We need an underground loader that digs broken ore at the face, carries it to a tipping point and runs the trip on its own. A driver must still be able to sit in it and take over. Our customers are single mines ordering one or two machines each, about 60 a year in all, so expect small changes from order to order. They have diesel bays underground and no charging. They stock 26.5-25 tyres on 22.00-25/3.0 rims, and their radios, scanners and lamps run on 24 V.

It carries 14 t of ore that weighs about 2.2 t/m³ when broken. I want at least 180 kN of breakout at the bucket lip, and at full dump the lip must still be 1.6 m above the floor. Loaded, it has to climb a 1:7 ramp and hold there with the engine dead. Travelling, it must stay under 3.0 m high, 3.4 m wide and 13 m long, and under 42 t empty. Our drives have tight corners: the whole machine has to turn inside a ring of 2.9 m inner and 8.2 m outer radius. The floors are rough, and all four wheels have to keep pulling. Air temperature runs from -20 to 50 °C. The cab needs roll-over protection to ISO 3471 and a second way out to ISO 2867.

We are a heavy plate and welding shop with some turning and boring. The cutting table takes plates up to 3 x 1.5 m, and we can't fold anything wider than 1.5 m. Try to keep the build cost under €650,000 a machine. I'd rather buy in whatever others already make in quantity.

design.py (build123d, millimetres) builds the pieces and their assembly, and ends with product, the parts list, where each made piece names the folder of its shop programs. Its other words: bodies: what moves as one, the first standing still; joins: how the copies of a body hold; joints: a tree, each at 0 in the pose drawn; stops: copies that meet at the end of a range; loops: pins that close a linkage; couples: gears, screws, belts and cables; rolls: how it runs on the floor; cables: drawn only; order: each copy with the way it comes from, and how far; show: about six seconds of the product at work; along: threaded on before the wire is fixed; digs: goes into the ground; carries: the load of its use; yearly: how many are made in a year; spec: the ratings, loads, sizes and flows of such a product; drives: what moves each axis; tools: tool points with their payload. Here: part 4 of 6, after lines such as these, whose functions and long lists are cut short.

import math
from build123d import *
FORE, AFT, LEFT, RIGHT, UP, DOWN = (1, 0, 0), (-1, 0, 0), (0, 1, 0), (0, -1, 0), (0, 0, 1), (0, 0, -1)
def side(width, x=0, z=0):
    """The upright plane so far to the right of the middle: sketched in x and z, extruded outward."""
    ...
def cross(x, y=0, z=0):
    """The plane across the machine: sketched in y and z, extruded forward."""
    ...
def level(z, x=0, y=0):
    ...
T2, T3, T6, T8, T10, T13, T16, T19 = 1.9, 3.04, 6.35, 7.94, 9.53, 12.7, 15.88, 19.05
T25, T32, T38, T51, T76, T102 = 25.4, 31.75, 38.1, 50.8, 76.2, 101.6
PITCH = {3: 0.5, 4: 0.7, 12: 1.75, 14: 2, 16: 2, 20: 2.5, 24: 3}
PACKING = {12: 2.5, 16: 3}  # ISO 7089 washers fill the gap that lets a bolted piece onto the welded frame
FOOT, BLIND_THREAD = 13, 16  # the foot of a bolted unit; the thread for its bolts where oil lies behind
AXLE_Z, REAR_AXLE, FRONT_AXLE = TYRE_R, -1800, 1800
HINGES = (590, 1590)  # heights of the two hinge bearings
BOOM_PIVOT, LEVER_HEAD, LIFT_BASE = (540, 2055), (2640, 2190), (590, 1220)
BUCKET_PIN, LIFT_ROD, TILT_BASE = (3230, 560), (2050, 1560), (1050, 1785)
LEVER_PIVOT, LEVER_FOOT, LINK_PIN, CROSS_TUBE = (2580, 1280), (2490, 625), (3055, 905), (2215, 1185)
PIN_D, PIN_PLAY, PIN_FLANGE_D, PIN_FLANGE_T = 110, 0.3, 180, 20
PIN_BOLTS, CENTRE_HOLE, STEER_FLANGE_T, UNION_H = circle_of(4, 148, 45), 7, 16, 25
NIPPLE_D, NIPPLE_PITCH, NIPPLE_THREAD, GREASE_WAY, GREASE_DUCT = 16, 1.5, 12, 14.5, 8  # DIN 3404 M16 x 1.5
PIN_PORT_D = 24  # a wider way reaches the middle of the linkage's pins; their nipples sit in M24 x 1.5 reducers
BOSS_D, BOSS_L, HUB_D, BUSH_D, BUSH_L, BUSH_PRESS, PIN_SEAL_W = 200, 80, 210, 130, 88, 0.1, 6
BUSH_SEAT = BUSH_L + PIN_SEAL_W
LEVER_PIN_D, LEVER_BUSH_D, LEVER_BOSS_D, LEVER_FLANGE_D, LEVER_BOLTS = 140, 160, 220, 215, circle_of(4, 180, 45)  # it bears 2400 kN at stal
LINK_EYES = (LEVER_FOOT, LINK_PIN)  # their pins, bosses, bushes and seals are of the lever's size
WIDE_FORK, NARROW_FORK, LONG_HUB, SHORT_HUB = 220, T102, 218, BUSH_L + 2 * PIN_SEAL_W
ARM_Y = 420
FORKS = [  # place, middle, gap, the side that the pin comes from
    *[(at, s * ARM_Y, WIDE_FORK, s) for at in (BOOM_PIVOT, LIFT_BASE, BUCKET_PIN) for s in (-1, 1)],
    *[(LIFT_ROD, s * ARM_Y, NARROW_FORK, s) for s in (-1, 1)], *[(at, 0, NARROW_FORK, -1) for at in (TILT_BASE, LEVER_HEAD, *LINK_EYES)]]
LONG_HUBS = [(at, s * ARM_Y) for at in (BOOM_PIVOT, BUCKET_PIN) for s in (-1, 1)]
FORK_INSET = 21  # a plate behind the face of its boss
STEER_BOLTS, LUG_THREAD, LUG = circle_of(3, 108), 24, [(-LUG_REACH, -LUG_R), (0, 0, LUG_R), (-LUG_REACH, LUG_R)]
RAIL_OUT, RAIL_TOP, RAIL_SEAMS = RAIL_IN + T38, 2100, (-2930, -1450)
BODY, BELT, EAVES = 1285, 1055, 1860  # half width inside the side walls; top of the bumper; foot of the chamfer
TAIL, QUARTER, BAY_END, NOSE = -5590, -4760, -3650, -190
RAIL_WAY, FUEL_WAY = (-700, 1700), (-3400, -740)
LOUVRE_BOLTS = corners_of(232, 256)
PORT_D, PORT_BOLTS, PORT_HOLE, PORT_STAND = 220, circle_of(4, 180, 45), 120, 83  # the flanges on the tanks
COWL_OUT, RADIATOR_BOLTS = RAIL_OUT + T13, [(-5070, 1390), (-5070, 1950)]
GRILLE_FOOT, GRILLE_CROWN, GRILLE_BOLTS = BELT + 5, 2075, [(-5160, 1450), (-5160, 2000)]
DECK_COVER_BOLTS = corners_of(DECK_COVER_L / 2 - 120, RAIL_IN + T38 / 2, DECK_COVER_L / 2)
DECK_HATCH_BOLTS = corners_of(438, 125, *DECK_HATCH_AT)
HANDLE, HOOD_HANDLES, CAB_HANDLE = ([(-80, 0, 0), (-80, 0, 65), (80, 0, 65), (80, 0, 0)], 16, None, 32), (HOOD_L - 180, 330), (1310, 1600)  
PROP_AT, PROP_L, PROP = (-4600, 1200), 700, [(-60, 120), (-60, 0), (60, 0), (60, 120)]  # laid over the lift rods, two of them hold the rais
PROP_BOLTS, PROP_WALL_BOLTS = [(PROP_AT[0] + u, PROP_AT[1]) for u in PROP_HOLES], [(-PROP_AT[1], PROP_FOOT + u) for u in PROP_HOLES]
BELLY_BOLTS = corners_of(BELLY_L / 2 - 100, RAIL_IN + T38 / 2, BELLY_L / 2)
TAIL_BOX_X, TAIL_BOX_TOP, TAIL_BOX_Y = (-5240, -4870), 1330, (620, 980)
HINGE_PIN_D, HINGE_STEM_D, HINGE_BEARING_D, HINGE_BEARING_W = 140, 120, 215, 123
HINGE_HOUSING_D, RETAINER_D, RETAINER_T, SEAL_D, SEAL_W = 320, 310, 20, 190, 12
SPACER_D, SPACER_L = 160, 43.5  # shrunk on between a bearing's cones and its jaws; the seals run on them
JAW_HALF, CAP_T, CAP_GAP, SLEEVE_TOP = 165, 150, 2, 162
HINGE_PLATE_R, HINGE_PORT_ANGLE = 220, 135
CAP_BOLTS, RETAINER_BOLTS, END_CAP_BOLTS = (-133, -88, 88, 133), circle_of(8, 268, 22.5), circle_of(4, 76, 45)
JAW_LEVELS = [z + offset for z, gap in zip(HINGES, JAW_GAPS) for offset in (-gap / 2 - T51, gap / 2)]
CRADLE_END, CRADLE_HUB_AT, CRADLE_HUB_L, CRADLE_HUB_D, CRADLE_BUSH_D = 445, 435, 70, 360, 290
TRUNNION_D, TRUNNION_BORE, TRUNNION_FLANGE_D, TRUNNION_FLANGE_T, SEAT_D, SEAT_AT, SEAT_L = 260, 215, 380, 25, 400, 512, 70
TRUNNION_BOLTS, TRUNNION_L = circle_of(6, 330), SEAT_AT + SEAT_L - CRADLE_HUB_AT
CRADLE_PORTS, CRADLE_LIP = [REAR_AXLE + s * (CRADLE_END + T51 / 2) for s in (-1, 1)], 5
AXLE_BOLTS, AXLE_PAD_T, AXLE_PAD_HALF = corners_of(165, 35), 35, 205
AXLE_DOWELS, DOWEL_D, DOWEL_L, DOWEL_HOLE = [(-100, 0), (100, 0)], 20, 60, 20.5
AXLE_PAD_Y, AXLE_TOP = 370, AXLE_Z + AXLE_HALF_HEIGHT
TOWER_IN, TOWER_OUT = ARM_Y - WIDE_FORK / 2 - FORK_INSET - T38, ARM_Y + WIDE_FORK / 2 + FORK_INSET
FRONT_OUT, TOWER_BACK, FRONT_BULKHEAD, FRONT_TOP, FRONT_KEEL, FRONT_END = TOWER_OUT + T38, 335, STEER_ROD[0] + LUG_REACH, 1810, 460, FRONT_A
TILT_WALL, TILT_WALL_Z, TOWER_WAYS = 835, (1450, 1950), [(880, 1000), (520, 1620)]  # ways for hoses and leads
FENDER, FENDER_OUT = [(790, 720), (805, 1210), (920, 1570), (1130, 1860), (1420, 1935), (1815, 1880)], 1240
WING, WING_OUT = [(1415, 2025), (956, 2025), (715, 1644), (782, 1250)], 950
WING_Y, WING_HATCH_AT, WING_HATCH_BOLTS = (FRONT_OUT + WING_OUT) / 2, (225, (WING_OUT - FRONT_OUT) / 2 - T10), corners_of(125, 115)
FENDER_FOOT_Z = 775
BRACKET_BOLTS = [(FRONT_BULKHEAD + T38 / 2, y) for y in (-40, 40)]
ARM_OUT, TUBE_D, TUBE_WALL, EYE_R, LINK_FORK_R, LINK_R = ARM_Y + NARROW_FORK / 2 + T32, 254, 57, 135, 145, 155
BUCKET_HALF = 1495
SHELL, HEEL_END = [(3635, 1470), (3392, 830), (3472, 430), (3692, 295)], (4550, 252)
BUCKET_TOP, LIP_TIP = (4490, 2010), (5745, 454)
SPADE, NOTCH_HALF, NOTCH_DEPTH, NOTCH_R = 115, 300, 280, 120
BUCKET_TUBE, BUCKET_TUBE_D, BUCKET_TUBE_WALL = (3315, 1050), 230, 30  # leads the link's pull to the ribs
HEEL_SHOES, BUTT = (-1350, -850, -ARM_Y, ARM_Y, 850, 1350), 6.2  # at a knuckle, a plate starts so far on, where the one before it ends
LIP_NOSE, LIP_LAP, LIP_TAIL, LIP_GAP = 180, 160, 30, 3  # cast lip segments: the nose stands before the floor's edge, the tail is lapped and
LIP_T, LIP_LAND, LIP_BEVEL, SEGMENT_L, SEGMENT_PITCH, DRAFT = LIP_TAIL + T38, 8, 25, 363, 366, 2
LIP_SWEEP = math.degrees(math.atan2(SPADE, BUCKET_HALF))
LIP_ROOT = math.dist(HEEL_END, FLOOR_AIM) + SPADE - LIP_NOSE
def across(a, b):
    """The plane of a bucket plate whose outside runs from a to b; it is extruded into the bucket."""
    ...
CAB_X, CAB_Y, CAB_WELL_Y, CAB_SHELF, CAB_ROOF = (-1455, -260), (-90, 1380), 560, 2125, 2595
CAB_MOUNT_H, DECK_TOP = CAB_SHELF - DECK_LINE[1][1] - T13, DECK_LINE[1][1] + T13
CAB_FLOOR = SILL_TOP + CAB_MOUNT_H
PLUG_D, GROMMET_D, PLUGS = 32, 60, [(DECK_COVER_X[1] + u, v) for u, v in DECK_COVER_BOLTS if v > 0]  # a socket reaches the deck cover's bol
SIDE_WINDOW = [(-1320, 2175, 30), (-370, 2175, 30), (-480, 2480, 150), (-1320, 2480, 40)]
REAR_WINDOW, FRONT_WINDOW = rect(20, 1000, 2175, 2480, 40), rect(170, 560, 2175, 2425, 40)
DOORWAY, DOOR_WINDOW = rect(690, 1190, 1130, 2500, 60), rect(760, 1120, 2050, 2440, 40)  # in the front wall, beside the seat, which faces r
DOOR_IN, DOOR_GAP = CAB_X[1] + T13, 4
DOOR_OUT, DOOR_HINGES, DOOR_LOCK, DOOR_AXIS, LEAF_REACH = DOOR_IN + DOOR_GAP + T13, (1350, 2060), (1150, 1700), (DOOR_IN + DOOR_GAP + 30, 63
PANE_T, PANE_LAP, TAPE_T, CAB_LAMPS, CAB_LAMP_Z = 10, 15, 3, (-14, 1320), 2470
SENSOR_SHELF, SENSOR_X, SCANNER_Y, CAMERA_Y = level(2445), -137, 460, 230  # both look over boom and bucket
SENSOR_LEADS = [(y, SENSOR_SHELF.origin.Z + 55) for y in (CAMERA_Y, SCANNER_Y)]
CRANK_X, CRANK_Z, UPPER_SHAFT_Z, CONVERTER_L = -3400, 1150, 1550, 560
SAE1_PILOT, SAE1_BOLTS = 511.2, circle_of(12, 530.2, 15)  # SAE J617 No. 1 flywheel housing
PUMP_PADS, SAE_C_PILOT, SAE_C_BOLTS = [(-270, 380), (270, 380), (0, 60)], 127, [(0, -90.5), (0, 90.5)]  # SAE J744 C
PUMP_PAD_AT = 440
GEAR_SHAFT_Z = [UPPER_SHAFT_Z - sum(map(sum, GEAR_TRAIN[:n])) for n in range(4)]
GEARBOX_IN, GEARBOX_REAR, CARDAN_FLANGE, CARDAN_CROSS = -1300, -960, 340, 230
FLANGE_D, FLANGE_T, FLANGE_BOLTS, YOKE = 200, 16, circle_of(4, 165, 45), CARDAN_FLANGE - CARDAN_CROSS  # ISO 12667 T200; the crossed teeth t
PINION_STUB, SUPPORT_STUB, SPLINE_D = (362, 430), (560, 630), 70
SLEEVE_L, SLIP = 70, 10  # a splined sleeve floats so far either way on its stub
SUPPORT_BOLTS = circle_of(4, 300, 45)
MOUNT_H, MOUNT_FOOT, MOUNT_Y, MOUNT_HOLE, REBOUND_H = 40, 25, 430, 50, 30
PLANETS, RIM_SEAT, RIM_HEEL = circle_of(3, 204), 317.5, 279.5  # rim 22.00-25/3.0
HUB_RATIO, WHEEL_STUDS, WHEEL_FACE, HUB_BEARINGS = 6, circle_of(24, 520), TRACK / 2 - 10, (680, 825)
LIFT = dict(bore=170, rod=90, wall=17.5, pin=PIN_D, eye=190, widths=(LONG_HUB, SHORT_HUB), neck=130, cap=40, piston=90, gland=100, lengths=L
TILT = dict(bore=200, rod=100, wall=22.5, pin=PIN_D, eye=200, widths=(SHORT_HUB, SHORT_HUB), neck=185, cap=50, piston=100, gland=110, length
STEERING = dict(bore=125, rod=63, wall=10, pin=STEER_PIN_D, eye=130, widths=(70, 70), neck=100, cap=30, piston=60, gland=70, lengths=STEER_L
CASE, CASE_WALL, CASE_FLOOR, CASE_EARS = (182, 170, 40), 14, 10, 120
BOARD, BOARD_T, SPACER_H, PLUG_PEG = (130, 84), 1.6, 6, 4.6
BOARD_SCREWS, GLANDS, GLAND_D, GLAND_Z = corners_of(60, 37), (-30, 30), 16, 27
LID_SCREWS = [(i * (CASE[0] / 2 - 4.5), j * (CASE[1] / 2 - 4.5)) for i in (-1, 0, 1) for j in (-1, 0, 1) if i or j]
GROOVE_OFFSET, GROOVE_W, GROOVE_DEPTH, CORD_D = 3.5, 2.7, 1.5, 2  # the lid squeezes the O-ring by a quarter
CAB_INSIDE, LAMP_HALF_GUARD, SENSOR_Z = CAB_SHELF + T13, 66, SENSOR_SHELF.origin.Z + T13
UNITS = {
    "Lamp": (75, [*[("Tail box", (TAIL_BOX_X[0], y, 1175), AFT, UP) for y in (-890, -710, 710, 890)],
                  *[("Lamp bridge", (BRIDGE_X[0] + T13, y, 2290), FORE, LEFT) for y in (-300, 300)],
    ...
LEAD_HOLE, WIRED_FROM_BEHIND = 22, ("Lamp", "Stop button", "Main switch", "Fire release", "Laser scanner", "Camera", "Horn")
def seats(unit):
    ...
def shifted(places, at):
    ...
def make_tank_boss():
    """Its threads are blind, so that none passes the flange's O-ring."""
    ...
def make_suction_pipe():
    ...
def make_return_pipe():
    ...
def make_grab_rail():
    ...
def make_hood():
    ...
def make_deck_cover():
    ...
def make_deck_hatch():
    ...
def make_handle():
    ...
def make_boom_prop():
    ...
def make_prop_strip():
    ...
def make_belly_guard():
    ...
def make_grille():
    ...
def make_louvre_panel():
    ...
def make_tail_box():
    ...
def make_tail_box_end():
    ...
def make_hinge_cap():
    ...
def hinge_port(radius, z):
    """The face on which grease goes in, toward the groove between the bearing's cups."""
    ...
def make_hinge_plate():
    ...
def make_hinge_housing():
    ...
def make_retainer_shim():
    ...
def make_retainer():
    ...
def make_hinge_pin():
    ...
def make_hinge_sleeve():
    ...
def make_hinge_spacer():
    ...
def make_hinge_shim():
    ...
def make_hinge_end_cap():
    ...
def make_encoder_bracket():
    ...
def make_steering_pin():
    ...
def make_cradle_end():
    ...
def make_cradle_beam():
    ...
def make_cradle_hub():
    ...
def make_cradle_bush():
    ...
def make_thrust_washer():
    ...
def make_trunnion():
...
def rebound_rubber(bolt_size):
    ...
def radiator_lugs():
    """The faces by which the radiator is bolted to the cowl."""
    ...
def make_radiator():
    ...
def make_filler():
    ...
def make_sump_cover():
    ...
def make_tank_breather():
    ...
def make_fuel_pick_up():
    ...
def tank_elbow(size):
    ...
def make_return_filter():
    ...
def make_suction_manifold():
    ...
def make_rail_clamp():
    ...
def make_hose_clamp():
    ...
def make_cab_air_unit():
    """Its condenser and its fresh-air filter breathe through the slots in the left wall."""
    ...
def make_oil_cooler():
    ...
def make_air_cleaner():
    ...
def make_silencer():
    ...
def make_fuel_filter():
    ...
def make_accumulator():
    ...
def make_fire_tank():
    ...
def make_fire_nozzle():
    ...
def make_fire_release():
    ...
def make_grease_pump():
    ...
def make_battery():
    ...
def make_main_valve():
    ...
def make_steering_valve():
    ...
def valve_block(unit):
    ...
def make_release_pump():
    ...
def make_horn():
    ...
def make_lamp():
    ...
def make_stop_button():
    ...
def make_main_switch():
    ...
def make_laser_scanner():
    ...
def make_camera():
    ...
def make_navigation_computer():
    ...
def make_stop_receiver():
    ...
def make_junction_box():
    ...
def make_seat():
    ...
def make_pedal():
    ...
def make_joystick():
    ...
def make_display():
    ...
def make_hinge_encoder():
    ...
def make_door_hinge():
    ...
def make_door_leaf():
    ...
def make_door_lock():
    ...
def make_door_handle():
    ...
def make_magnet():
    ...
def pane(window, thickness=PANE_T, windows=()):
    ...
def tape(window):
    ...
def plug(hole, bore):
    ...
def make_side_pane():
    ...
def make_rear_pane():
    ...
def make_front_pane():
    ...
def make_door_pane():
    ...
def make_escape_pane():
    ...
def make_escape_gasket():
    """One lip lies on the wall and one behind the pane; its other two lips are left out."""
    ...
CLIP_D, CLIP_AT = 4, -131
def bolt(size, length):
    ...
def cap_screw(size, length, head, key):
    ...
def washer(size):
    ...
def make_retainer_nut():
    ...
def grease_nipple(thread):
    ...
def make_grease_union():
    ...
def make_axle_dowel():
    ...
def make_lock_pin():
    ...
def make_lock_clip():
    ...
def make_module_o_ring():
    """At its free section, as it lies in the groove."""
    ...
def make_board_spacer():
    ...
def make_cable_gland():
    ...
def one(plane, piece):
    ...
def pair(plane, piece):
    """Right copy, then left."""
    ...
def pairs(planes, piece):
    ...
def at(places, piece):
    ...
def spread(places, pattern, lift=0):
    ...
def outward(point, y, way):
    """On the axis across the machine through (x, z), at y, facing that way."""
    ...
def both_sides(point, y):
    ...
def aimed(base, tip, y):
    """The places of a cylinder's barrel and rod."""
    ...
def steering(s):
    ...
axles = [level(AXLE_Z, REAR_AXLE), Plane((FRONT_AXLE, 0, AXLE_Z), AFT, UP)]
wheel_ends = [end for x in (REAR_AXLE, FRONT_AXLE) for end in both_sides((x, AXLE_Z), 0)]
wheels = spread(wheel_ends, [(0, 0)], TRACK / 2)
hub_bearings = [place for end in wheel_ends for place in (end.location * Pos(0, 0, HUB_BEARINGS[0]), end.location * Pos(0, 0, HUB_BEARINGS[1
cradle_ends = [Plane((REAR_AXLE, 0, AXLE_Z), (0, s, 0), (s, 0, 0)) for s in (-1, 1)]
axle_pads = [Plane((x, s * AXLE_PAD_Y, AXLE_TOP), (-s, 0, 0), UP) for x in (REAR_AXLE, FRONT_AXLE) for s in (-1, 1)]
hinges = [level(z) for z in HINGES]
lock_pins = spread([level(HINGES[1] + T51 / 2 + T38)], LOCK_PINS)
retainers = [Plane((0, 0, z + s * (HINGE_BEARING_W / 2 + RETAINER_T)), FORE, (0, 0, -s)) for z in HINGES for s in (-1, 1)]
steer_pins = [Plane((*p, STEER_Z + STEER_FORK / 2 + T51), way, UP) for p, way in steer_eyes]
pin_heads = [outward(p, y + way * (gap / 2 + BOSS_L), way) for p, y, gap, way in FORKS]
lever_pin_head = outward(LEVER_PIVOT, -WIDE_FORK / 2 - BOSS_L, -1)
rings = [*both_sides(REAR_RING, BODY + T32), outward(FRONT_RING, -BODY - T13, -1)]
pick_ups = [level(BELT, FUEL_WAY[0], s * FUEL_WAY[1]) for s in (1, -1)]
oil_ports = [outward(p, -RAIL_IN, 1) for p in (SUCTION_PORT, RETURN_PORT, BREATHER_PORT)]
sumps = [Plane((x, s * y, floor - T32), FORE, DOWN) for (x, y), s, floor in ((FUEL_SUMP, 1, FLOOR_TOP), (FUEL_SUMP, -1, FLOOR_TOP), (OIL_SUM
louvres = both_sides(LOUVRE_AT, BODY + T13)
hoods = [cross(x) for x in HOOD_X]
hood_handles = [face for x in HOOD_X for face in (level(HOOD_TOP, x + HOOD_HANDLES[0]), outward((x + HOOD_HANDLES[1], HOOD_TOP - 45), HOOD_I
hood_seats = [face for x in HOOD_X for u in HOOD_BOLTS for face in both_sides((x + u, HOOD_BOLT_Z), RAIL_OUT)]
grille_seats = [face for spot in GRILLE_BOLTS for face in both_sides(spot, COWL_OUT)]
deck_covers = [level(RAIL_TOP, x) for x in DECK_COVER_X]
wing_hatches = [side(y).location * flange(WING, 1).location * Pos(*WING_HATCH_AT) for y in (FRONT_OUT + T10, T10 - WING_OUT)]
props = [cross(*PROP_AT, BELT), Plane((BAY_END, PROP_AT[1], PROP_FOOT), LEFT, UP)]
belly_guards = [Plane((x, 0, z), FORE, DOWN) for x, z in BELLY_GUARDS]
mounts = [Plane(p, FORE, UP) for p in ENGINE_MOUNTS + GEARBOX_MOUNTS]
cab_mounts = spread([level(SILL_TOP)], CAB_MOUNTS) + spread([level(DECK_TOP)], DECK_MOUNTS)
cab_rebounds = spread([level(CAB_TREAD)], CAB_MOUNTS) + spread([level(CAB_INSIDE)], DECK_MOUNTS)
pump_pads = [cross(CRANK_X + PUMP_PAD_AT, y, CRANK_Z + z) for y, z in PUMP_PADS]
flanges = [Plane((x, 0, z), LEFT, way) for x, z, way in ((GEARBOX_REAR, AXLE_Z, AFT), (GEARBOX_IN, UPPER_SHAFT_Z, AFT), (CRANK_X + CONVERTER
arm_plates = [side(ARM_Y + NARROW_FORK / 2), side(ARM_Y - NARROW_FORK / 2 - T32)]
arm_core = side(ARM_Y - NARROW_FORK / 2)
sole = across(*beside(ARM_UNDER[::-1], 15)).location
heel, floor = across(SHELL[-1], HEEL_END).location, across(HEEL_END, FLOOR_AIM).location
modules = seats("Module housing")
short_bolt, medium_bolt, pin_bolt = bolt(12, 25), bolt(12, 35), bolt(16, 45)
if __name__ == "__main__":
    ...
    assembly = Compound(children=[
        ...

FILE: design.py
        Location() * make_grab_rail(),  # Grab rail-1
        *pair(side(TAIL_BOX_Y[0]), make_tail_box()),  # Tail box
        *pair(side(TAIL_BOX_Y[1]), make_tail_box_end()),  # Tail box end
        *at(spread(rings + pick_ups + sumps, [(0, 0)], -T32), make_tank_boss()),  # Tank boss
        Location() * make_suction_pipe(),  # Suction pipe-1
        Location() * make_return_pipe(),  # Return pipe-1
        *at(hoods, make_hood()),  # Hood
        *at(deck_covers, make_deck_cover()),  # Deck cover
        *at(spread(deck_covers, [(0, 0)], T8), make_deck_hatch()),  # Deck hatch
        *at([*hood_handles, Plane((DOOR_IN, *CAB_HANDLE), UP, FORE)], make_handle()),  # Handle
        *at(props, make_boom_prop()),  # Boom prop
        *at([prop.location * cross(x).location for prop in props for x in (PROP[0][0] - T10, PROP[-1][0])], make_prop_strip()),  # Prop strip
        *at(belly_guards, make_belly_guard()),  # Belly guard
        one(level(GRILLE_FOOT), make_grille()),  # Grille-1
        *at(spread(louvres, [(0, 0)], 3), make_louvre_panel()),  # Louvre panel

        *at([cross(REAR_AXLE + x, 0, AXLE_Z) for x in (-CRADLE_END - T51, CRADLE_END)], make_cradle_end()),  # Cradle end
        *at(axle_pads[:2], make_cradle_beam()),  # Cradle beam
        *at(spread(cradle_ends, [(0, 0)], CRADLE_HUB_AT), make_cradle_hub()),  # Cradle hub
        *at(spread(cradle_ends, [(0, 0)], CRADLE_HUB_AT + CRADLE_LIP), make_cradle_bush()),  # Cradle bush
        *at(spread(cradle_ends, [(0, 0)], SEAT_AT - T6 - 0.3), make_thrust_washer()),  # Thrust washer
        *at(spread(cradle_ends, [(0, 0)], SEAT_AT + SEAT_L), make_trunnion()),  # Trunnion

        *pair(side(TOWER_OUT), make_outer_tower()),  # Outer tower
        *pair(side(TOWER_IN), make_inner_tower()),  # Inner tower
        one(cross(FRONT_BULKHEAD), make_front_bulkhead()),  # Front bulkhead-1
        one(level(FRONT_KEEL - T19), make_front_belly()),  # Front belly-1
        *at(axle_pads[2:], make_axle_pad()),  # Axle pad
        one(cross(TILT_WALL), make_tilt_wall()),  # Tilt wall-1
        *pair(side(NARROW_FORK / 2), make_tilt_lug()),  # Tilt lug
        *pair(side(FRONT_OUT), make_pin_guard()),  # Pin guard
        *pair(side(FRONT_OUT), make_skid_plate()),  # Skid plate
        *pair(side(FRONT_OUT), make_fender()),  # Fender
        *pair(side(FENDER_OUT), make_fender_lip()),  # Fender lip
        *pairs([side(FRONT_OUT), side(WING_OUT - T10)], make_wing_cheek()),  # Wing cheek
        *pair(side(FRONT_OUT + T10), make_wing_cover()),  # Wing cover
        *at(wing_hatches, make_wing_hatch()),  # Wing hatch
        *pair(level(FENDER_FOOT_Z), make_fender_foot()),  # Fender foot
        *at(spread(hinges, [(0, 0)], -T51 / 2), make_hinge_plate()),  # Hinge plate
        *at(spread(hinges, [(0, 0)], -HINGE_BEARING_W / 2), make_hinge_housing()),  # Hinge housing
        *at(hinges, make_hinge_bearing_cup()),  # Hinge bearing cup
        *at(hinges, make_hinge_bearing_cones()),  # Hinge bearing cones
        *at(spread(hinges, [(0, 0)], HINGE_BEARING_W / 2 - T2), make_retainer_shim()),  # Retainer shim
        *at(retainers, make_retainer()),  # Retainer
        *at(spread(retainers, [(0, 0)], RETAINER_T - SEAL_W - 3), lip_seal(SPACER_D, SEAL_D, SEAL_W)),  # Hinge seal
        *at(hinges, make_hinge_pin()),  # Hinge pin
        *at(spread(hinges, [(0, 0)], HINGE_BEARING_W / 2), make_hinge_sleeve()),  # Hinge sleeve
        *at([level(z + lift) for z in HINGES for lift in (-HINGE_BEARING_W / 2 - SPACER_L, HINGE_BEARING_W / 2)], make_hinge_spacer()),  # Hinge spacer
        *at(spread(hinges, [(0, 0)], SLEEVE_TOP - T2), make_hinge_shim()),  # Hinge shim
        *at(spread(hinges, [(0, 0)], SLEEVE_TOP), make_hinge_end_cap()),  # Hinge end cap
        *at([level(z) for z in JAW_LEVELS], make_hinge_cap()),  # Hinge cap
        Pos(0, 0, HINGES[1] + SLEEVE_TOP + T13) * make_magnet(),  # Magnet-1
        one(level(FRONT_TOP), make_encoder_bracket()),  # Encoder bracket-1
        one(level(HINGES[1] - T51 / 2), make_lock_lug()),  # Lock lug-1
        *at([level(HINGES[1] + T51 / 2 + z) for z in (0, T38 + CLIP_AT + CLIP_D / 2)], make_lock_bar()),  # Lock bar
        *at(lock_pins, make_lock_pin()),  # Lock pin
        *at(lock_pins, make_lock_clip()),  # Lock clip
        *at([across(*BOOM_REST[::-1]).location * Pos(0, s * ARM_Y) for s in (-1, 1)], make_boom_rest()),  # Boom rest

        *pairs(arm_plates, make_arm_plate()),  # Arm plate
        *pair(arm_core, make_arm_cap()),  # Arm cap
        *at([sole * Pos(0, s * ARM_Y) for s in (-1, 1)], make_arm_sole()),  # Arm sole
        *pair(arm_core, make_arm_nose()),  # Arm nose
        one(side(-ARM_OUT - 15, *CROSS_TUBE), make_cross_tube()),  # Cross tube-1
        *pair(side(WIDE_FORK / 2 + FORK_INSET), make_lever_lug()),  # Lever lug
        one(side(-T102 / 2), make_lever_saddle()),  # Lever saddle-1
        *pair(side(ARM_OUT), make_bridge_end()),  # Bridge end
        one(side(-ARM_OUT), make_lamp_bridge()),  # Lamp bridge-1
        *pair(side(NARROW_FORK / 2), make_lever_plate()),  # Lever plate
        one(side(-NARROW_FORK / 2), make_lever_core()),  # Lever core-1
        one(side(-T76 / 2), make_link()),  # Link-1

        *pair(side(0), make_bucket_shell()),  # Bucket shell
        one(across(BUCKET_TOP, SHELL[0]), make_bucket_roof()),  # Bucket roof-1
        heel * make_bucket_bottom(),  # Bucket bottom-1
        one(across(*HEEL_PLATE), make_heel_plate()),  # Heel plate-1
        floor * make_bucket_floor(),  # Bucket floor-1
        *at([floor * Pos(LIP_ROOT, 0, -LIP_TAIL) * Rot(0, 0, -90 - math.copysign(LIP_SWEEP, k)) * Pos((k + 0.5) * SEGMENT_PITCH + math.copysign(LIP_LAP * SPADE / BUCKET_HALF, k), 0) for k in range(-4, 4)], make_lip_segment()),  # Lip segment
        *pair(side(BUCKET_HALF), make_bucket_side()),  # Bucket side
        *pair(side(BUCKET_HALF), make_side_cutter()),  # Side cutter
        *pair(side(BUCKET_HALF + T19), make_wear_strip()),  # Wear strip
        *pairs([side(TOWER_OUT), side(TOWER_IN)], make_pin_rib()),  # Pin rib

        *at([across(*BUCKET_STOP).location * Pos(0, s * ARM_Y) for s in (-1, 1)], make_bucket_stop()),  # Bucket stop
        *pair(side(NARROW_FORK / 2), make_link_lug()),  # Link lug
        one(side(-TOWER_IN, *BUCKET_TUBE), make_bucket_tube()),  # Bucket tube-1
        *pair(side(NOTCH_HALF), make_crest_cheek()),  # Crest cheek
        one(side(-NOTCH_HALF), make_crest_plate()),  # Crest plate-1
        *at([heel * Pos(0, y, -T25) for y in HEEL_SHOES], make_heel_shoe()),  # Heel shoe

        *at([outward(p, y + s * gap / 2, s) for p, y, gap, _ in FORKS[:10] for s in (-1, 1)], make_fork_boss()),  # Fork boss
        *at([outward(p, y - LONG_HUB / 2, 1) for p, y in LONG_HUBS], make_long_hub()),  # Long hub
        *at([outward(p, -SHORT_HUB / 2, 1) for p in LINK_EYES], make_short_hub()),  # Short hub
        *at([outward(p, y + s * (LONG_HUB / 2 - BUSH_SEAT), s) for p, y in LONG_HUBS for s in (-1, 1)], make_bush()),  # Bush
        *at(pin_heads[:6], make_long_pin()),  # Long pin
        *at(pin_heads[6:10], make_short_pin()),  # Short pin
        *at(pin_heads[10:], make_link_pin()),  # Link pin
        *at([*both_sides(LEVER_PIVOT, WIDE_FORK / 2), *[face for p in LINK_EYES for face in both_sides(p, NARROW_FORK / 2)]], make_lever_boss()),  # Lever boss
        one(outward(LEVER_PIVOT, -LONG_HUB / 2, 1), make_lever_hub()),  # Lever hub-1
        *at([*both_sides(LEVER_PIVOT, LONG_HUB / 2 - BUSH_SEAT), *[outward(p, -BUSH_L / 2, 1) for p in LINK_EYES]], make_lever_bush()),  # Lever bush
        *at([outward(p, y + s * (LONG_HUB / 2 - PIN_SEAL_W), s) for p, y in LONG_HUBS for s in (-1, 1)], lip_seal(PIN_D, BUSH_D, PIN_SEAL_W)),  # Pin seal
        *at([*both_sides(LEVER_PIVOT, LONG_HUB / 2 - PIN_SEAL_W), *[face for p in LINK_EYES for face in both_sides(p, BUSH_L / 2)]], lip_seal(LEVER_PIN_D, LEVER_BUSH_D, PIN_SEAL_W)),  # Lever seal
        one(lever_pin_head, make_lever_pin()),  # Lever pin-1
        *at(steer_pins, make_steering_pin()),  # Steering pin
        *at(spread([*pin_heads, lever_pin_head], [(0, 0)], PIN_FLANGE_T), grease_nipple(PIN_PORT_D)),  # Pin nipple
        *at([*spread(steer_pins[2:], [(0, 0)], STEER_FLANGE_T), *[hinge_port(HINGE_PLATE_R, z) for z in HINGES]], grease_nipple(NIPPLE_D)),  # Grease nipple
        *at([*spread(steer_pins[:2], [(0, 0)], STEER_FLANGE_T), *[level(AXLE_TOP + T102, x) for x in CRADLE_PORTS]], make_grease_union()),  # Grease union
        *at([aimed(LIFT_BASE, LIFT_ROD, s * ARM_Y)[0] for s in (-1, 1)], make_lift_barrel()),  # Lift barrel
        *at([aimed(LIFT_BASE, LIFT_ROD, s * ARM_Y)[1] for s in (-1, 1)], make_lift_rod()),  # Lift rod
        one(aimed(TILT_BASE, LEVER_HEAD, 0)[0], make_tilt_barrel()),  # Tilt barrel-1
        one(aimed(TILT_BASE, LEVER_HEAD, 0)[1], make_tilt_rod()),  # Tilt rod-1
        *at([steering(s)[0] for s in (-1, 1)], make_steering_barrel()),  # Steering barrel
        *at([steering(s)[1] for s in (-1, 1)], make_steering_rod()),  # Steering rod

        one(level(CAB_FLOOR), make_cab_floor()),  # Cab floor-1
        one(side(-CAB_Y[1]), make_cab_back()),  # Cab back-1
        one(side(-CAB_WELL_Y), make_cab_well_wall()),  # Cab well wall-1
        one(level(CAB_SHELF), make_cab_shelf()),  # Cab shelf-1
        one(side(-CAB_Y[0]), make_cab_right_wall()),  # Cab right wall-1
        one(side(-CAB_Y[1] - T13), make_cab_left_wall()),  # Cab left wall-1
        one(cross(CAB_X[0] - T13), make_cab_rear()),  # Cab rear-1
        one(cross(CAB_X[1]), make_cab_front()),  # Cab front-1
        one(level(CAB_ROOF), make_cab_roof()),  # Cab roof-1
        *at([side(-y - s * LAMP_HALF_GUARD - T13 / 2) for y in CAB_LAMPS for s in (-1, 1)], make_lamp_guard()),  # Lamp guard
        one(SENSOR_SHELF, make_sensor_shelf()),  # Sensor shelf-1
        one(cross(DOOR_IN + DOOR_GAP), make_cab_door()),  # Cab door-1
        one(cross(DOOR_IN), pane(DOORWAY, DOOR_GAP, [DOORWAY])),  # Door seal-1
        *at(spread([level(CAB_INSIDE)], PLUGS), plug(PLUG_D, 0)),  # Blanking plug
        one(outward(RAIL_WAY, CAB_WELL_Y, 1), plug(GROMMET_D, 22)),  # Harness grommet-1
        *at(spread([cross(DOOR_IN)], SENSOR_LEADS), plug(LEAD_HOLE, 8)),  # Lead grommet
        one(side(T13 - CAB_Y[0]), tape(SIDE_WINDOW)),  # Side glazing tape-1
        one(cross(CAB_X[0] - T13 - TAPE_T), tape(REAR_WINDOW)),  # Rear glazing tape-1
        one(cross(CAB_X[1] + T13), tape(FRONT_WINDOW)),  # Front glazing tape-1
        one(cross(DOOR_OUT), tape(DOOR_WINDOW)),  # Door glazing tape-1
        one(side(T13 + TAPE_T - CAB_Y[0]), make_side_pane()),  # Side pane-1
        one(cross(CAB_X[0] - T13 - TAPE_T - PANE_T), make_rear_pane()),  # Rear pane-1
        one(cross(CAB_X[1] + T13 + TAPE_T), make_front_pane()),  # Front pane-1
        one(cross(DOOR_OUT + TAPE_T), make_door_pane()),  # Door pane-1
        one(side(-CAB_Y[1] - T13), make_escape_gasket()),  # Escape gasket-1
        one(side(-CAB_Y[1] - T13), make_escape_pane()),  # Escape pane-1

        *at(axles, make_axle_housing()),  # Axle housing
        *at(spread(axle_pads, AXLE_DOWELS, -DOWEL_L / 2), make_axle_dowel()),  # Axle dowel
        *at(axles, make_bevel_pinion()),  # Bevel pinion
        *at([wheel_ends[0], wheel_ends[3]], make_differential()),  # Differential
        *at(wheel_ends, make_half_shaft()),  # Half shaft
        *at(wheel_ends, make_wheel_hub()),  # Wheel hub
        *at(spread(wheel_ends, PLANETS, 1094), make_planet_gear()),  # Planet gear
        *at(wheel_ends, make_ring_gear()),  # Ring gear
        *at(wheel_ends, make_brake_piston()),  # Brake piston
        *at(wheel_ends, make_brake_plates()),  # Brake plates
        *at(wheel_ends, make_brake_discs()),  # Brake discs
        *at(wheel_ends, make_face_seal()),  # Face seal
        *at(hub_bearings, make_hub_bearing_cone()),  # Hub bearing cone
        *at(hub_bearings, make_hub_bearing_cup()),  # Hub bearing cup
        *at(wheels, make_rim()),  # Rim
        *at(wheels, make_tyre()),  # Tyre

        one(level(CRANK_Z, CRANK_X), make_engine()),  # Engine-1
        one(level(CRANK_Z, CRANK_X), make_flywheel()),  # Flywheel-1
        one(level(CRANK_Z, CRANK_X), make_converter()),  # Converter-1
        one(level(CRANK_Z, CRANK_X), make_converter_rotor()),  # Converter rotor-1
        one(level(UPPER_SHAFT_Z, CRANK_X), make_converter_output()),  # Converter output-1
        *at(pump_pads, make_pump()),  # Pump
        one(level(UPPER_SHAFT_Z, CRANK_X + CONVERTER_L), make_upper_shaft()),  # Upper shaft-1
        one(level(AXLE_Z), make_gearbox()),  # Gearbox-1
        one(level(UPPER_SHAFT_Z), make_gearbox_input()),  # Gearbox input-1
        one(level(GEAR_SHAFT_Z[1]), make_direction_shaft()),  # Direction shaft-1
        one(level(GEAR_SHAFT_Z[2]), make_range_shaft()),  # Range shaft-1
        one(level(AXLE_Z), make_gearbox_output()),  # Gearbox output-1
        one(level(AXLE_Z, REAR_AXLE + PINION_STUB[0] + SLIP), make_rear_shaft()),  # Rear shaft-1
        *at([Plane((s * CARDAN_CROSS, 0, AXLE_Z), (-s, 0, 0), UP) for s in (-1, 1)], make_hinge_yoke()),  # Hinge yoke
        *at([level(AXLE_Z, s * CARDAN_CROSS) for s in (-1, 1)], make_hinge_cross()),  # Hinge cross
        one(level(AXLE_Z, -CARDAN_CROSS), make_hinge_shaft_sleeve()),  # Hinge shaft sleeve-1
        one(level(AXLE_Z, CARDAN_CROSS), make_hinge_shaft_spline()),  # Hinge shaft spline-1
        one(level(AXLE_Z), make_support_bearing()),  # Support bearing-1
        one(level(AXLE_Z), make_support_shaft()),  # Support shaft-1
        one(level(AXLE_Z, SUPPORT_STUB[0] + SLIP), make_front_shaft()),  # Front shaft-1
        *at(mounts, rubber_mount(MOUNT_H, 20)),  # Rubber mount
        *at(spread(mounts, [(0, 0)], MOUNT_H + MOUNT_FOOT), rebound_rubber(20)),  # Rebound rubber
        *at(cab_mounts, rubber_mount(CAB_MOUNT_H, 24)),  # Cab mount
        *at(cab_rebounds, rebound_rubber(24)),  # Cab rebound rubber
        *at(louvres, make_oil_cooler()),  # Oil cooler

        *at(rings, make_filler()),  # Filler
        *at(pick_ups, make_fuel_pick_up()),  # Fuel pick-up
        one(oil_ports[0], tank_elbow(110)),  # Suction elbow-1
        one(oil_ports[1], tank_elbow(70)),  # Return elbow-1
        one(oil_ports[2], make_tank_breather()),  # Tank breather-1
        *at(sumps, make_sump_cover()),  # Sump cover
        *at(seats("Return filter"), make_return_filter()),  # Return filter
        *at(seats("Suction manifold"), make_suction_manifold()),  # Suction manifold
        *at(seats("Rail clamp"), make_rail_clamp()),  # Rail clamp
        *at(seats("Hose clamp"), make_hose_clamp()),  # Hose clamp
        *at(seats("Cab air unit"), make_cab_air_unit()),  # Cab air unit
        *at(seats("Radiator"), make_radiator()),  # Radiator
        *at(seats("Air cleaner"), make_air_cleaner()),  # Air cleaner
        *at(seats("Silencer"), make_silencer()),  # Silencer
        *at(seats("Fuel filter"), make_fuel_filter()),  # Fuel filter
        *at(seats("Accumulator"), make_accumulator()),  # Accumulator
        *at(seats("Fire tank"), make_fire_tank()),  # Fire tank
        *at(seats("Fire nozzle"), make_fire_nozzle()),  # Fire nozzle
        *at(seats("Fire release"), make_fire_release()),  # Fire release
        *at(seats("Grease pump"), make_grease_pump()),  # Grease pump
        *at(seats("Battery"), make_battery()),  # Battery
        *at(seats("Main valve"), make_main_valve()),  # Main valve
        *at(seats("Steering valve"), make_steering_valve()),  # Steering valve
        *at(seats("Charging valve"), valve_block("Charging valve")),  # Charging valve
        *at(seats("Brake valve"), valve_block("Brake valve")),  # Brake valve
        *at(seats("Release pump"), make_release_pump()),  # Release pump
        *at(seats("Horn"), make_horn()),  # Horn
        *at(seats("Lamp"), make_lamp()),  # Lamp
        *at(seats("Stop button"), make_stop_button()),  # Stop button
        *at(seats("Stop receiver"), make_stop_receiver()),  # Stop receiver
        *at(seats("Main switch"), make_main_switch()),  # Main switch
        *at(seats("Laser scanner"), make_laser_scanner()),  # Laser scanner
        *at(seats("Camera"), make_camera()),  # Camera
        *at(seats("Navigation computer"), make_navigation_computer()),  # Navigation computer
        *at(seats("Junction box"), make_junction_box()),  # Junction box
        *at(seats("Seat"), make_seat()),  # Seat
        *at(seats("Pedal"), make_pedal()),  # Pedal
        *at(seats("Joystick"), make_joystick()),  # Joystick
        *at(seats("Display"), make_display()),  # Display
        *at(seats("Hinge encoder"), make_hinge_encoder()),  # Hinge encoder
        *at(seats("Door hinge"), make_door_hinge()),  # Door hinge
        *at(seats("Door leaf"), make_door_leaf()),  # Door leaf
        *at(seats("Door lock"), make_door_lock()),  # Door lock
        *at(seats("Door lock"), make_door_handle()),  # Door handle
        *at(modules, make_module_housing()),  # Module housing
        *at(spread(modules, BOARD_SCREWS, CASE_FLOOR), make_board_spacer()),  # Board spacer
        *at(spread(modules, [(0, 0)], CASE_FLOOR + SPACER_H), make_control_board()),  # Control board
        *at(spread(modules, [(0, 0)], CASE[2] - GROOVE_DEPTH + CORD_D / 2), make_module_o_ring()),  # Module O-ring
        *at(spread(modules, [(0, 0)], CASE[2]), make_module_lid()),  # Module lid
        *at([m * side(CASE[1] / 2, x, GLAND_Z).location for m in modules for x in GLANDS], make_cable_gland()),  # Cable gland

        *at(spread(modules, BOARD_SCREWS, CASE_FLOOR + SPACER_H + BOARD_T), cap_screw(3, 12, 5.5, 2.5)),  # Board screw
        *at(spread(modules, LID_SCREWS, CASE[2] + T3), cap_screw(4, 10, 7, 3)),  # Lid screw
        *at([place for unit, (half, _) in UNITS.items() for place in spread(seats(unit), [(-half, 0), (half, 0)], FOOT)], short_bolt),  # Unit bolt
        *at(spread(rings + pick_ups + oil_ports + sumps, PORT_BOLTS, FOOT), short_bolt),  # Tank flange bolt
        *at(spread(hood_seats, [(0, 0)], PACKING[12] + T6), short_bolt),  # Hood bolt
        *at(spread(deck_covers, DECK_COVER_BOLTS, T8), short_bolt),  # Deck cover bolt
        *at(spread(deck_covers, DECK_HATCH_BOLTS, T8 + T6) + spread(wing_hatches, WING_HATCH_BOLTS, T6), bolt(12, 20)),  # Hatch bolt
        *at(spread([level(BELT)], PROP_BOLTS, T10) + spread([Plane((BAY_END, 0, 0), RIGHT, AFT)], PROP_WALL_BOLTS, T10), short_bolt),  # Prop bolt
        *at(spread(grille_seats, [(0, 0)], PACKING[12] + T8), short_bolt),  # Grille bolt
        *at(hood_seats + grille_seats, washer(12)),  # Packing washer
        *at([face for spot in RADIATOR_BOLTS for face in both_sides(spot, RAIL_OUT - PACKING[16])], washer(16)),  # Radiator washer
        *at(spread(louvres, LOUVRE_BOLTS, 3 + T6), short_bolt),  # Louvre bolt
        *at(spread([level(FRONT_TOP)], BRACKET_BOLTS, T13), medium_bolt),  # Bracket bolt
        *at(spread(steer_pins, STEER_BOLTS, STEER_FLANGE_T), medium_bolt),  # Steering pin bolt
        *at(spread(flanges, FLANGE_BOLTS, FLANGE_T), bolt(14, 30)),  # Shaft bolt
        *at(spread([cross(CRANK_X, 0, CRANK_Z)], SAE1_BOLTS, 20), bolt(12, 40)),  # Converter bolt
        *at([p for spot in RADIATOR_BOLTS for p in both_sides(spot, COWL_OUT)], pin_bolt),  # Radiator bolt
        *at(spread(belly_guards, BELLY_BOLTS, T16), pin_bolt),  # Belly guard bolt
        *at(spread(pin_heads[:10], PIN_BOLTS, PIN_FLANGE_T) + spread([*pin_heads[10:], lever_pin_head], LEVER_BOLTS, PIN_FLANGE_T), pin_bolt),  # Pin bolt
        *at(spread(cradle_ends, TRUNNION_BOLTS, SEAT_AT + SEAT_L + TRUNNION_FLANGE_T), pin_bolt),  # Trunnion bolt
        *at(spread(hinges, END_CAP_BOLTS, SLEEVE_TOP + T13), pin_bolt),  # End cap bolt
        *at(spread(pump_pads, SAE_C_BOLTS, 20), pin_bolt),  # Pump bolt
        *at(spread([Plane((FRONT_BULKHEAD, 0, AXLE_Z), LEFT, AFT)], SUPPORT_BOLTS, 20), pin_bolt),  # Support bolt
        *at(spread(hinges, RETAINER_BOLTS, HINGE_BEARING_W / 2 + RETAINER_T), bolt(16, 180)),  # Retainer bolt
        *at(spread(hinges, RETAINER_BOLTS, -HINGE_BEARING_W / 2 - RETAINER_T - 14.8), make_retainer_nut()),  # Retainer nut
        *at([cross(CAP_T, y, z + T51 / 2) for z in JAW_LEVELS for y in CAP_BOLTS], bolt(20, 180)),  # Cap bolt
        *at(spread(mounts, [(0, 0)], MOUNT_H + MOUNT_FOOT + REBOUND_H), bolt(20, 120)),  # Mount bolt
        *at(spread(cab_rebounds, [(0, 0)], REBOUND_H), bolt(24, 120)),  # Cab bolt
        *at([pad * Rot(180, 0, 0) for pad in spread(axle_pads, AXLE_BOLTS, -AXLE_PAD_T)], bolt(24, 80)),  # Axle bolt
        *at(spread(wheels, WHEEL_STUDS, 10), make_wheel_nut()),  # Wheel nut
    ])

# ---------------------------------------------------------------- the product

STEEL, WEAR, ALLOY, CASE_STEEL, BRONZE = "structural steel S355", "wear steel 450 HB", "alloy steel 42CrMo4", "case-hardening steel 16MnCr5", "phosphor bronze"
ORANGE, DARK, RUST = "#b4452a paint", "#34302e paint", "#7c4a36 paint"


def made(material, finish, *names):
    return {name: {"folder": name.lower().replace(" ", "_"), "material": material, "finish": finish} for name in names}


def bought(description, finish, kilograms, material="steel", **more):
    return {"bought": description, "finish": finish, "material": material, "grams": round(1000 * kilograms), **more}


def threads(size, plane, places, depth, male=False):
    return [{"male": male, "d": size, "pitch": PITCH[size], "from": tuple(plane.from_local_coords(p)), "to": tuple(plane.from_local_coords((*p, -depth)))} for p in places]


def copies(name, *numbers):
    return [f"{name}-{n}" for n in numbers]


def span(name, first, last):
    return copies(name, *range(first, last + 1))


def each(count, *names):
    return [copy for name in names for copy in span(name, 1, count)]


AXLE = "rigid planetary axle: bevel gearbox with limited-slip differential, 6:1 planetary hubs, spring-applied wet disc brakes 70000 N m"
WHEEL = "wheel: tyre 26.5-25 L5 on a five-piece rim 22.00-25/3.0"
ENGINE = "diesel engine: turbocharged straight-six motor 12.8 l, 256 kW at 2100 rpm, 1770 N m, with 24 V 150 A alternator and 9 kW starter"
CONVERTER = "torque converter on SAE 1, stall ratio 2.3, with lock-up, drop gearbox and three SAE C pump drives"
GEARBOX = "powershift gearbox, four gears each way, with output speed encoder"
HINGE_SHAFT = "telescopic double cardan shaft, cross-toothed flanges 200"
HINGE_BEARING = "matched pair of tapered roller bearings 32224, 120 x 215 x 123"
SUPPORT = "flanged support bearing with stub shaft 90"
CYLINDERS = {name: f"hydraulic cylinder, bore {c['bore']} mm, rod {c['rod']} mm, stroke {c['lengths'][1] - c['lengths'][0]:.0f} mm, 296 bar, with bushed, sealed eyes{extra}"
             for name, c, extra in (("Lift", LIFT, ", load-holding valve and linear position encoder"), ("Tilt", TILT, ", load-holding valve and linear position encoder"), ("Steering", STEERING, ""))}
GLAZED = {"Side": "Cab right wall", "Rear": "Cab rear", "Front": "Cab front", "Door": "Cab door"}

PIECES = {
    **made(STEEL, ORANGE, "Axle rail", "Tank rail", "Hinge rail", "Tail rail", "Lower bulkhead", "Upper bulkhead", "Cradle wall", "Trunnion seat", "Hinge jaw", "Steering lug", "Mount bracket", "Slope plate", "Tank floor", "Tank end", "Ledge",
           "Tail deck", "Rear liner", "Front liner", "Bay wall", "Cooler wall", "Tank wall", "Sill wall", "Sill floor", "Sill top", "Sill front", "Tank front", "Tank top", "Steering stop", "Rear shoulder",
           "Arch shoulder", "Tank shoulder", "Rear deck", "Arch deck", "Cab deck", "Cab beam", "Tank deck", "Guard ring", "Cowl side", "Cowl roof", "Cowl cap", "Hood beam", "Shelf", "Guard rail", "Grab rail", "Tail box", "Tail box end",
           "Tail plate", "Bumper quarter", "Bumper chine", "Bumper side", "Wear band", "Step plate", "Hood", "Handle", "Deck cover", "Deck hatch", "Tank strip", "Boom prop", "Prop strip", "Lock lug", "Belly guard", "Cradle end", "Cradle beam", "Cradle hub",
           "Outer tower", "Inner tower", "Front bulkhead", "Front belly", "Axle pad", "Tilt wall", "Tilt lug", "Pin guard", "Skid plate", "Fender", "Fender lip", "Fender foot", "Wing cheek", "Wing cover", "Wing hatch", "Boom rest", "Lock bar", "Hinge plate", "Hinge housing",
           "Tank boss", "Suction pipe", "Return pipe", "Tank baffle", "Stop gusset", "Encoder bracket", "Arm plate", "Arm cap", "Arm sole", "Arm nose", "Cross tube", "Lever lug", "Lever saddle", "Bridge end", "Lamp bridge", "Lever plate", "Lever core", "Lever hub", "Lever boss", "Link", "Fork boss", "Long hub", "Short hub",
           "Cab floor", "Cab back", "Cab well wall", "Cab shelf", "Cab right wall", "Cab left wall", "Cab rear", "Cab front", "Cab roof", "Lamp guard", "Sensor shelf", "Cab door"),
    **made(STEEL, DARK, "Grille", "Louvre panel"),
    **made(STEEL, RUST, "Bucket shell", "Bucket roof", "Heel plate", "Bucket side", "Pin rib", "Bucket stop", "Link lug", "Bucket tube", "Crest cheek", "Crest plate"),
    **made(WEAR, RUST, "Bucket bottom", "Bucket floor", "Side cutter", "Wear strip", "Heel shoe"),
    **made(ALLOY, RUST, "Lip segment"),
    **made(ALLOY, ORANGE, "Hinge cap"),
    **made(STEEL, "zinc steel", "Retainer", "Hinge end cap"),
    **made(ALLOY, "blackened steel", "Long pin", "Short pin", "Link pin", "Lever pin", "Steering pin", "Hinge pin", "Hinge sleeve", "Hinge spacer", "Trunnion"),
    **made("stainless steel 304", "stainless steel", "Hinge shim", "Retainer shim"),
    **made(CASE_STEEL, "steel", "Bush", "Lever bush"),
    **made(BRONZE, "bronze", "Cradle bush", "Thrust washer"),
    **made("aluminium 6061-T6", "aluminium", "Module housing", "Module lid"),
    **made("FR4", "green plastic", "Control board"),

    "Axle housing": bought(AXLE, DARK, 900), "Bevel pinion": bought(AXLE, "steel", 20), "Differential": bought(AXLE, "steel", 130), "Half shaft": bought(AXLE, "steel", 32),
    "Wheel hub": bought(AXLE, ORANGE, 330, threads=threads(24, level(WHEEL_FACE + 50), WHEEL_STUDS, 50, True)), "Planet gear": bought(AXLE, "steel", 9), "Ring gear": bought(AXLE, "steel", 70),
    "Brake piston": bought(AXLE, "steel", 22), "Brake plates": bought(AXLE, "steel", 28), "Brake discs": bought(AXLE, "bronze", 22), "Face seal": bought(AXLE, "steel", 9),
    "Hub bearing cone": bought(AXLE, "steel", 6), "Hub bearing cup": bought(AXLE, "steel", 3.5),
    "Rim": bought(WHEEL, "#c8481c paint", 290), "Tyre": bought(WHEEL, "#33312f rubber", 800, "rubber NR"),
    "Engine": bought(ENGINE, "#4c5654 paint", 1230, "cast iron", threads=threads(12, cross(0), SAE1_BOLTS, 26)), "Flywheel": bought(ENGINE, "steel", 100),
    "Converter": bought(CONVERTER, "#6a6e70 paint", 260, "cast iron", threads=threads(16, cross(PUMP_PAD_AT), [p for pad in PUMP_PADS for p in shifted(SAE_C_BOLTS, pad)], 35)),
    "Converter rotor": bought(CONVERTER, "steel", 110), "Converter output": bought(CONVERTER, "steel", 70, threads=threads(14, cross(CONVERTER_L), FLANGE_BOLTS, FLANGE_T)),
    "Gearbox": bought(GEARBOX, "#6a6e70 paint", 930, "cast iron"), "Gearbox input": bought(GEARBOX, "steel", 60, threads=threads(14, cross(GEARBOX_IN + FLANGE_T), FLANGE_BOLTS, FLANGE_T)),
    "Direction shaft": bought(GEARBOX, "steel", 80), "Range shaft": bought(GEARBOX, "steel", 85),
    "Gearbox output": bought(GEARBOX, "steel", 85, threads=[t for x in (GEARBOX_REAR + FLANGE_T, -CARDAN_FLANGE) for t in threads(14, cross(x), FLANGE_BOLTS, FLANGE_T)]),
    "Upper shaft": bought("telescopic cardan shaft 1540 with 40 of slip either way, cross-toothed flanges 200", DARK, 68), "Rear shaft": bought("cardan shaft 468, slip sleeve and cross-toothed flange 200", DARK, 32), "Front shaft": bought("cardan shaft 858, two slip sleeves", DARK, 42),
    "Hinge yoke": bought(HINGE_SHAFT, DARK, 8), "Hinge cross": bought(HINGE_SHAFT, "steel", 5), "Hinge shaft sleeve": bought(HINGE_SHAFT, DARK, 13), "Hinge shaft spline": bought(HINGE_SHAFT, "steel", 12),
    "Support bearing": bought(SUPPORT, DARK, 48, "cast iron"), "Support shaft": bought(SUPPORT, "steel", 17, threads=threads(14, cross(CARDAN_FLANGE + FLANGE_T), FLANGE_BOLTS, FLANGE_T)),
    "Hinge bearing cup": bought(HINGE_BEARING, "steel", 6), "Hinge bearing cones": bought(HINGE_BEARING, "steel", 12.5),
    "Hinge seal": bought("radial shaft seal 160 x 190 x 12", "black rubber", 0.17, "rubber NBR"),
    "Pin seal": bought("pin wiper seal 110 x 130 x 6 in a steel case", "black rubber", 0.06, "rubber NBR"), "Lever seal": bought("pin wiper seal 140 x 160 x 6 in a steel case", "black rubber", 0.08, "rubber NBR"),
    "Lift barrel": bought(CYLINDERS["Lift"], ORANGE, 153), "Lift rod": bought(CYLINDERS["Lift"], "chrome", 87),
    "Tilt barrel": bought(CYLINDERS["Tilt"], ORANGE, 170), "Tilt rod": bought(CYLINDERS["Tilt"], "chrome", 95),
    "Steering barrel": bought(CYLINDERS["Steering"], ORANGE, 38), "Steering rod": bought(CYLINDERS["Steering"], "chrome", 28),
    "Pump": bought("variable piston pump 100 cm3, load sensing, 296 bar, SAE C", DARK, 52, "cast iron"),
    "Rubber mount": bought("centre-bonded rubber mount 100 x 40 with a steel crush sleeve", "black rubber", 1.1),
    "Rebound rubber": bought("rebound rubber 100 x 30 with its steel washer", "black rubber", 0.7),
    "Cab mount": bought("centre-bonded roll-over cab mount 100 x 32 with a steel crush sleeve for M24", "black rubber", 1.1),
    "Cab rebound rubber": bought("rebound rubber 100 x 30 with its steel snubbing washer for M24", "black rubber", 0.7),
    "Lead grommet": bought("push-in split grommet 22 for an 8 mm cable", "black rubber", 0.01, "rubber EPDM"),
    "Escape gasket": {"bought": "EPDM window gasket with a rip cord, from the roll", "finish": "black rubber", "material": "rubber EPDM"},
    "Blanking plug": bought("push-in blanking plug 32", "black rubber", 0.01, "rubber EPDM"), "Harness grommet": bought("push-in split grommet 60 for a 22 mm cable", "black rubber", 0.05, "rubber EPDM"),
    "Door seal": {"bought": "EPDM foam strip 15 x 6, self-adhesive, from the roll", "finish": "black rubber", "material": "foam"},  # the shut door squeezes it to 4
    "Filler": bought("fast-fill receiver with cap and level shut-off, on a flange with O-ring", ORANGE, 4.5),
    "Fuel pick-up": bought("tank flange with O-ring, dip tube, return, breather and level sender 24 V", "zinc steel", 4.5),
    "Suction elbow": bought("suction elbow DN 90 with shut-off valve, on a flange with O-ring", DARK, 8),
    "Return elbow": bought("return elbow DN 50, on a flange with O-ring", DARK, 5),
    "Tank breather": bought("tank breather filter with level and temperature sender 24 V, on a flange with O-ring", DARK, 4.5),
    "Sump cover": bought("clean-out flange with O-ring and magnetic drain plug", "zinc steel", 3.6),
    "Return filter": bought("in-line return filter 10 micron, 700 l/min, with bypass valve", DARK, 14, "aluminium"),
    "Suction manifold": bought("suction manifold DN 90 with three outlets DN 50", DARK, 7, "aluminium"),
    "Rail clamp": bought("split hose clamp for 50 and 22 mm", "black plastic", 0.7, "PA6"), "Hose clamp": bought("split hose clamp for two 50 and two 22 mm", "black plastic", 1.2, "PA6"),
    "Cab air unit": bought("self-contained cab air conditioner and heater 24 V 1500 W, with filtered fresh air and pressure relief flap", DARK, 34),
    "Oil cooler": bought("oil cooler 410 x 460 with guarded fan 24 V 200 W", DARK, 32, "aluminium"),

    "Radiator": bought("radiator with cores for coolant, charge air and converter oil, and guarded hydraulic fan 880", DARK, 320, "copper", threads=[t for lug in radiator_lugs() for t in threads(16, lug, [(0, 0)], 40)]),
    "Air cleaner": bought("two-stage air cleaner 330 with band clamps and outlet elbow", "#6f6a66 paint", 24),
    "Silencer": bought("double-walled, insulated exhaust silencer with catalyst", "stainless steel", 75, "stainless steel"),
    "Fuel filter": bought("fuel filter with water separator", "#d9cfcc paint", 9),
    "Accumulator": bought("bladder accumulator 6 l, 330 bar, one for each brake circuit", DARK, 20),
    "Fire tank": bought("fire suppression tank 7 l with solenoid valve 24 V", "#c8281e paint", 16),
    "Fire nozzle": bought("fire suppression nozzle with tee and blow-off cap", "brass", 0.4, "brass"),
    "Fire release": bought("fire suppression release button 24 V with detection circuit and its own back-up cell", "red plastic", 0.8, "aluminium"),
    "Grease pump": bought("central greasing pump 24 V 60 W with 15 l reservoir and four outlets", "#b9c2c6 paint", 24),
    "Battery": bought("lead-acid battery 12 V 180 Ah with hold-down tray", "black plastic", 48, "PP"),
    "Main valve": bought("load-sensing main valve for boom and bucket with relief and shock valves, pilot coils 24 V 0.8 A, with pressure sensors", DARK, 55, "cast iron"),
    "Steering valve": bought("load-sensing steering valve with relief and shock valves, pilot coils 24 V 0.8 A", DARK, 34, "cast iron"),
    "Charging valve": bought("dual accumulator charging valve with a check valve for each circuit, relief valve and a bypass to the fan", DARK, 12),
    "Brake valve": bought("dual-circuit proportional brake release valve, a coil 24 V 0.8 A and a pressure sensor for each axle", DARK, 12),
    "Release pump": bought("electric brake release pump 24 V 500 W, 1.5 l/min at 130 bar, with CAN contactor, pressure switch, relief and check valve", DARK, 9),
    "Horn": bought("sealed horn and travel alarm 24 V 30 W, 112 dB(A)", "black plastic", 0.7, "PA6"),
    "Lamp": bought("LED work lamp 24 V 40 W with driver", "white plastic", 1.2, "aluminium"),
    "Stop button": bought("emergency stop button in a box, two NC contacts 24 V 10 A", "red plastic", 0.4, "PC"),
    "Main switch": bought("lockable battery main switch 24 V 500 A with fuse holder", "black plastic", 1.0, "PA6"),
    "Laser scanner": bought("laser scanner, 190 degrees, 24 V 20 W", "#2c2c2c paint", 3.5, "aluminium"),
    "Camera": bought("sealed camera 24 V 5 W", DARK, 0.9, "aluminium"),
    "Navigation computer": bought("sealed navigation computer 24 V 60 W with gyroscope and WLAN radio", DARK, 5, "aluminium"),
    "Junction box": bought("sealed distribution box 24 V with fuses, relays and keyed plugs", DARK, 2.6, "aluminium"),
    "Seat": bought("suspension seat with belt", "black plastic", 42),
    "Joystick": bought("two-axis CAN joystick in its wall box, 24 V", "black plastic", 1.6, "PA6"),
    "Pedal": bought("CAN floor pedal 24 V with return springs, for throttle or brake", "black plastic", 1.4, "aluminium"),
    "Stop receiver": bought("radio emergency stop receiver 24 V 5 W, two safety contacts that open when its signal fails", DARK, 0.9, "aluminium"),
    "Display": bought("7 inch touch display 24 V 12 W", "black plastic", 1.3, "PC"),
    "Hinge encoder": bought("absolute magnetic angle encoder, CAN, 24 V", "black plastic", 0.3, "aluminium"),
    **{name: bought("bolt-on door hinge with a stop at 90 degrees", "zinc steel", 0.6) for name in ("Door hinge", "Door leaf")},
    **{name: bought("quarter-turn cam lock with a lever on each side, detent and door switch 24 V", "zinc steel", 0.7) for name in ("Door lock", "Door handle")},
    **{name: bought(f"{kind} M{size} x 1.5", "zinc steel", size / 400, threads=[{"male": True, "d": size, "pitch": NIPPLE_PITCH, "from": (0, 0, 0), "to": (0, 0, -8)}])
       for name, kind, size in (("Grease nipple", "button head grease nipple DIN 3404", NIPPLE_D), ("Pin nipple", "button head grease nipple DIN 3404 in a reducer", PIN_PORT_D),
                                ("Grease union", "straight stud coupling for 8 mm line,", NIPPLE_D))},
    "Lock pin": bought("hardened headed pin 60 x 150 with a cross hole", "zinc steel", 3.6), "Lock clip": bought("R-clip 4 mm for a 60 mm pin", "zinc steel", 0.02, "spring steel", flexible=True),
    "Axle dowel": bought("hardened dowel pin ISO 8734 20 x 60", "steel", 0.15),
    "Magnet": {"bought": "MAGNET 20x10"},
    **{f"{window} pane": {"bought": "laminated safety glass 10 mm", "finish": "clear", "material": "glass"} for window in (*GLAZED, "Escape")},
    **{f"{window} glazing tape": {"bought": "structural glazing foam tape 15 x 3, from the roll", "finish": "black rubber", "material": "foam"} for window in GLAZED},
    "Board spacer": bought("spacer 6 x 3.2 x 6", "brass", 0.001, "brass"), "Cable gland": {"bought": "GLAND M16"}, "Module O-ring": bought("O-ring 185 x 2", "black rubber", 0.002, "rubber NBR"),
    "Board screw": {"bought": "ISO4762 M3x12 with thread lock"}, "Lid screw": {"bought": "ISO4762 M4x10 with thread lock"},
    **{name: {"bought": "ISO4017 M12x25 with thread lock"} for name in ("Unit bolt", "Tank flange bolt", "Hood bolt", "Deck cover bolt", "Louvre bolt", "Grille bolt", "Prop bolt")},
    "Hatch bolt": {"bought": "ISO4017 M12x20 with thread lock"},
    **{name: {"bought": "ISO4017 M12x35 with thread lock"} for name in ("Bracket bolt", "Steering pin bolt")},
    "Shaft bolt": {"bought": "ISO4017 M14x30 grade 10.9 with thread lock"}, "Packing washer": {"bought": "ISO7089 M12"}, "Radiator washer": {"bought": "ISO7089 M16"},
    **{name: {"bought": "ISO4017 M16x45 with thread lock"} for name in ("Radiator bolt", "Belly guard bolt", "Pin bolt", "Trunnion bolt", "End cap bolt", "Pump bolt", "Support bolt")},
    "Converter bolt": {"bought": "ISO4017 M12x40 with thread lock"}, "Retainer bolt": {"bought": "ISO4017 M16x180"}, "Retainer nut": {"bought": "ISO4032 M16"}, "Cap bolt": {"bought": "ISO4017 M20x180 grade 8.8"},
    "Mount bolt": {"bought": "ISO4017 M20x120 with thread lock"}, "Cab bolt": {"bought": "ISO4017 M24x120 grade 10.9 with thread lock"},
    "Axle bolt": {"bought": "ISO4017 M24x80 grade 10.9 with thread lock"}, "Wheel nut": {"bought": "ISO4032 M24"},  # the wheel nuts are of class 10
}


def unit_bolts(unit, *numbers):
    """The two bolts of each of these copies of a unit."""
    before = 2 * sum(len(rows) for _, rows in list(UNITS.values())[:list(UNITS).index(unit)])
    return copies("Unit bolt", *[before + 2 * n - k for n in numbers for k in (1, 0)])
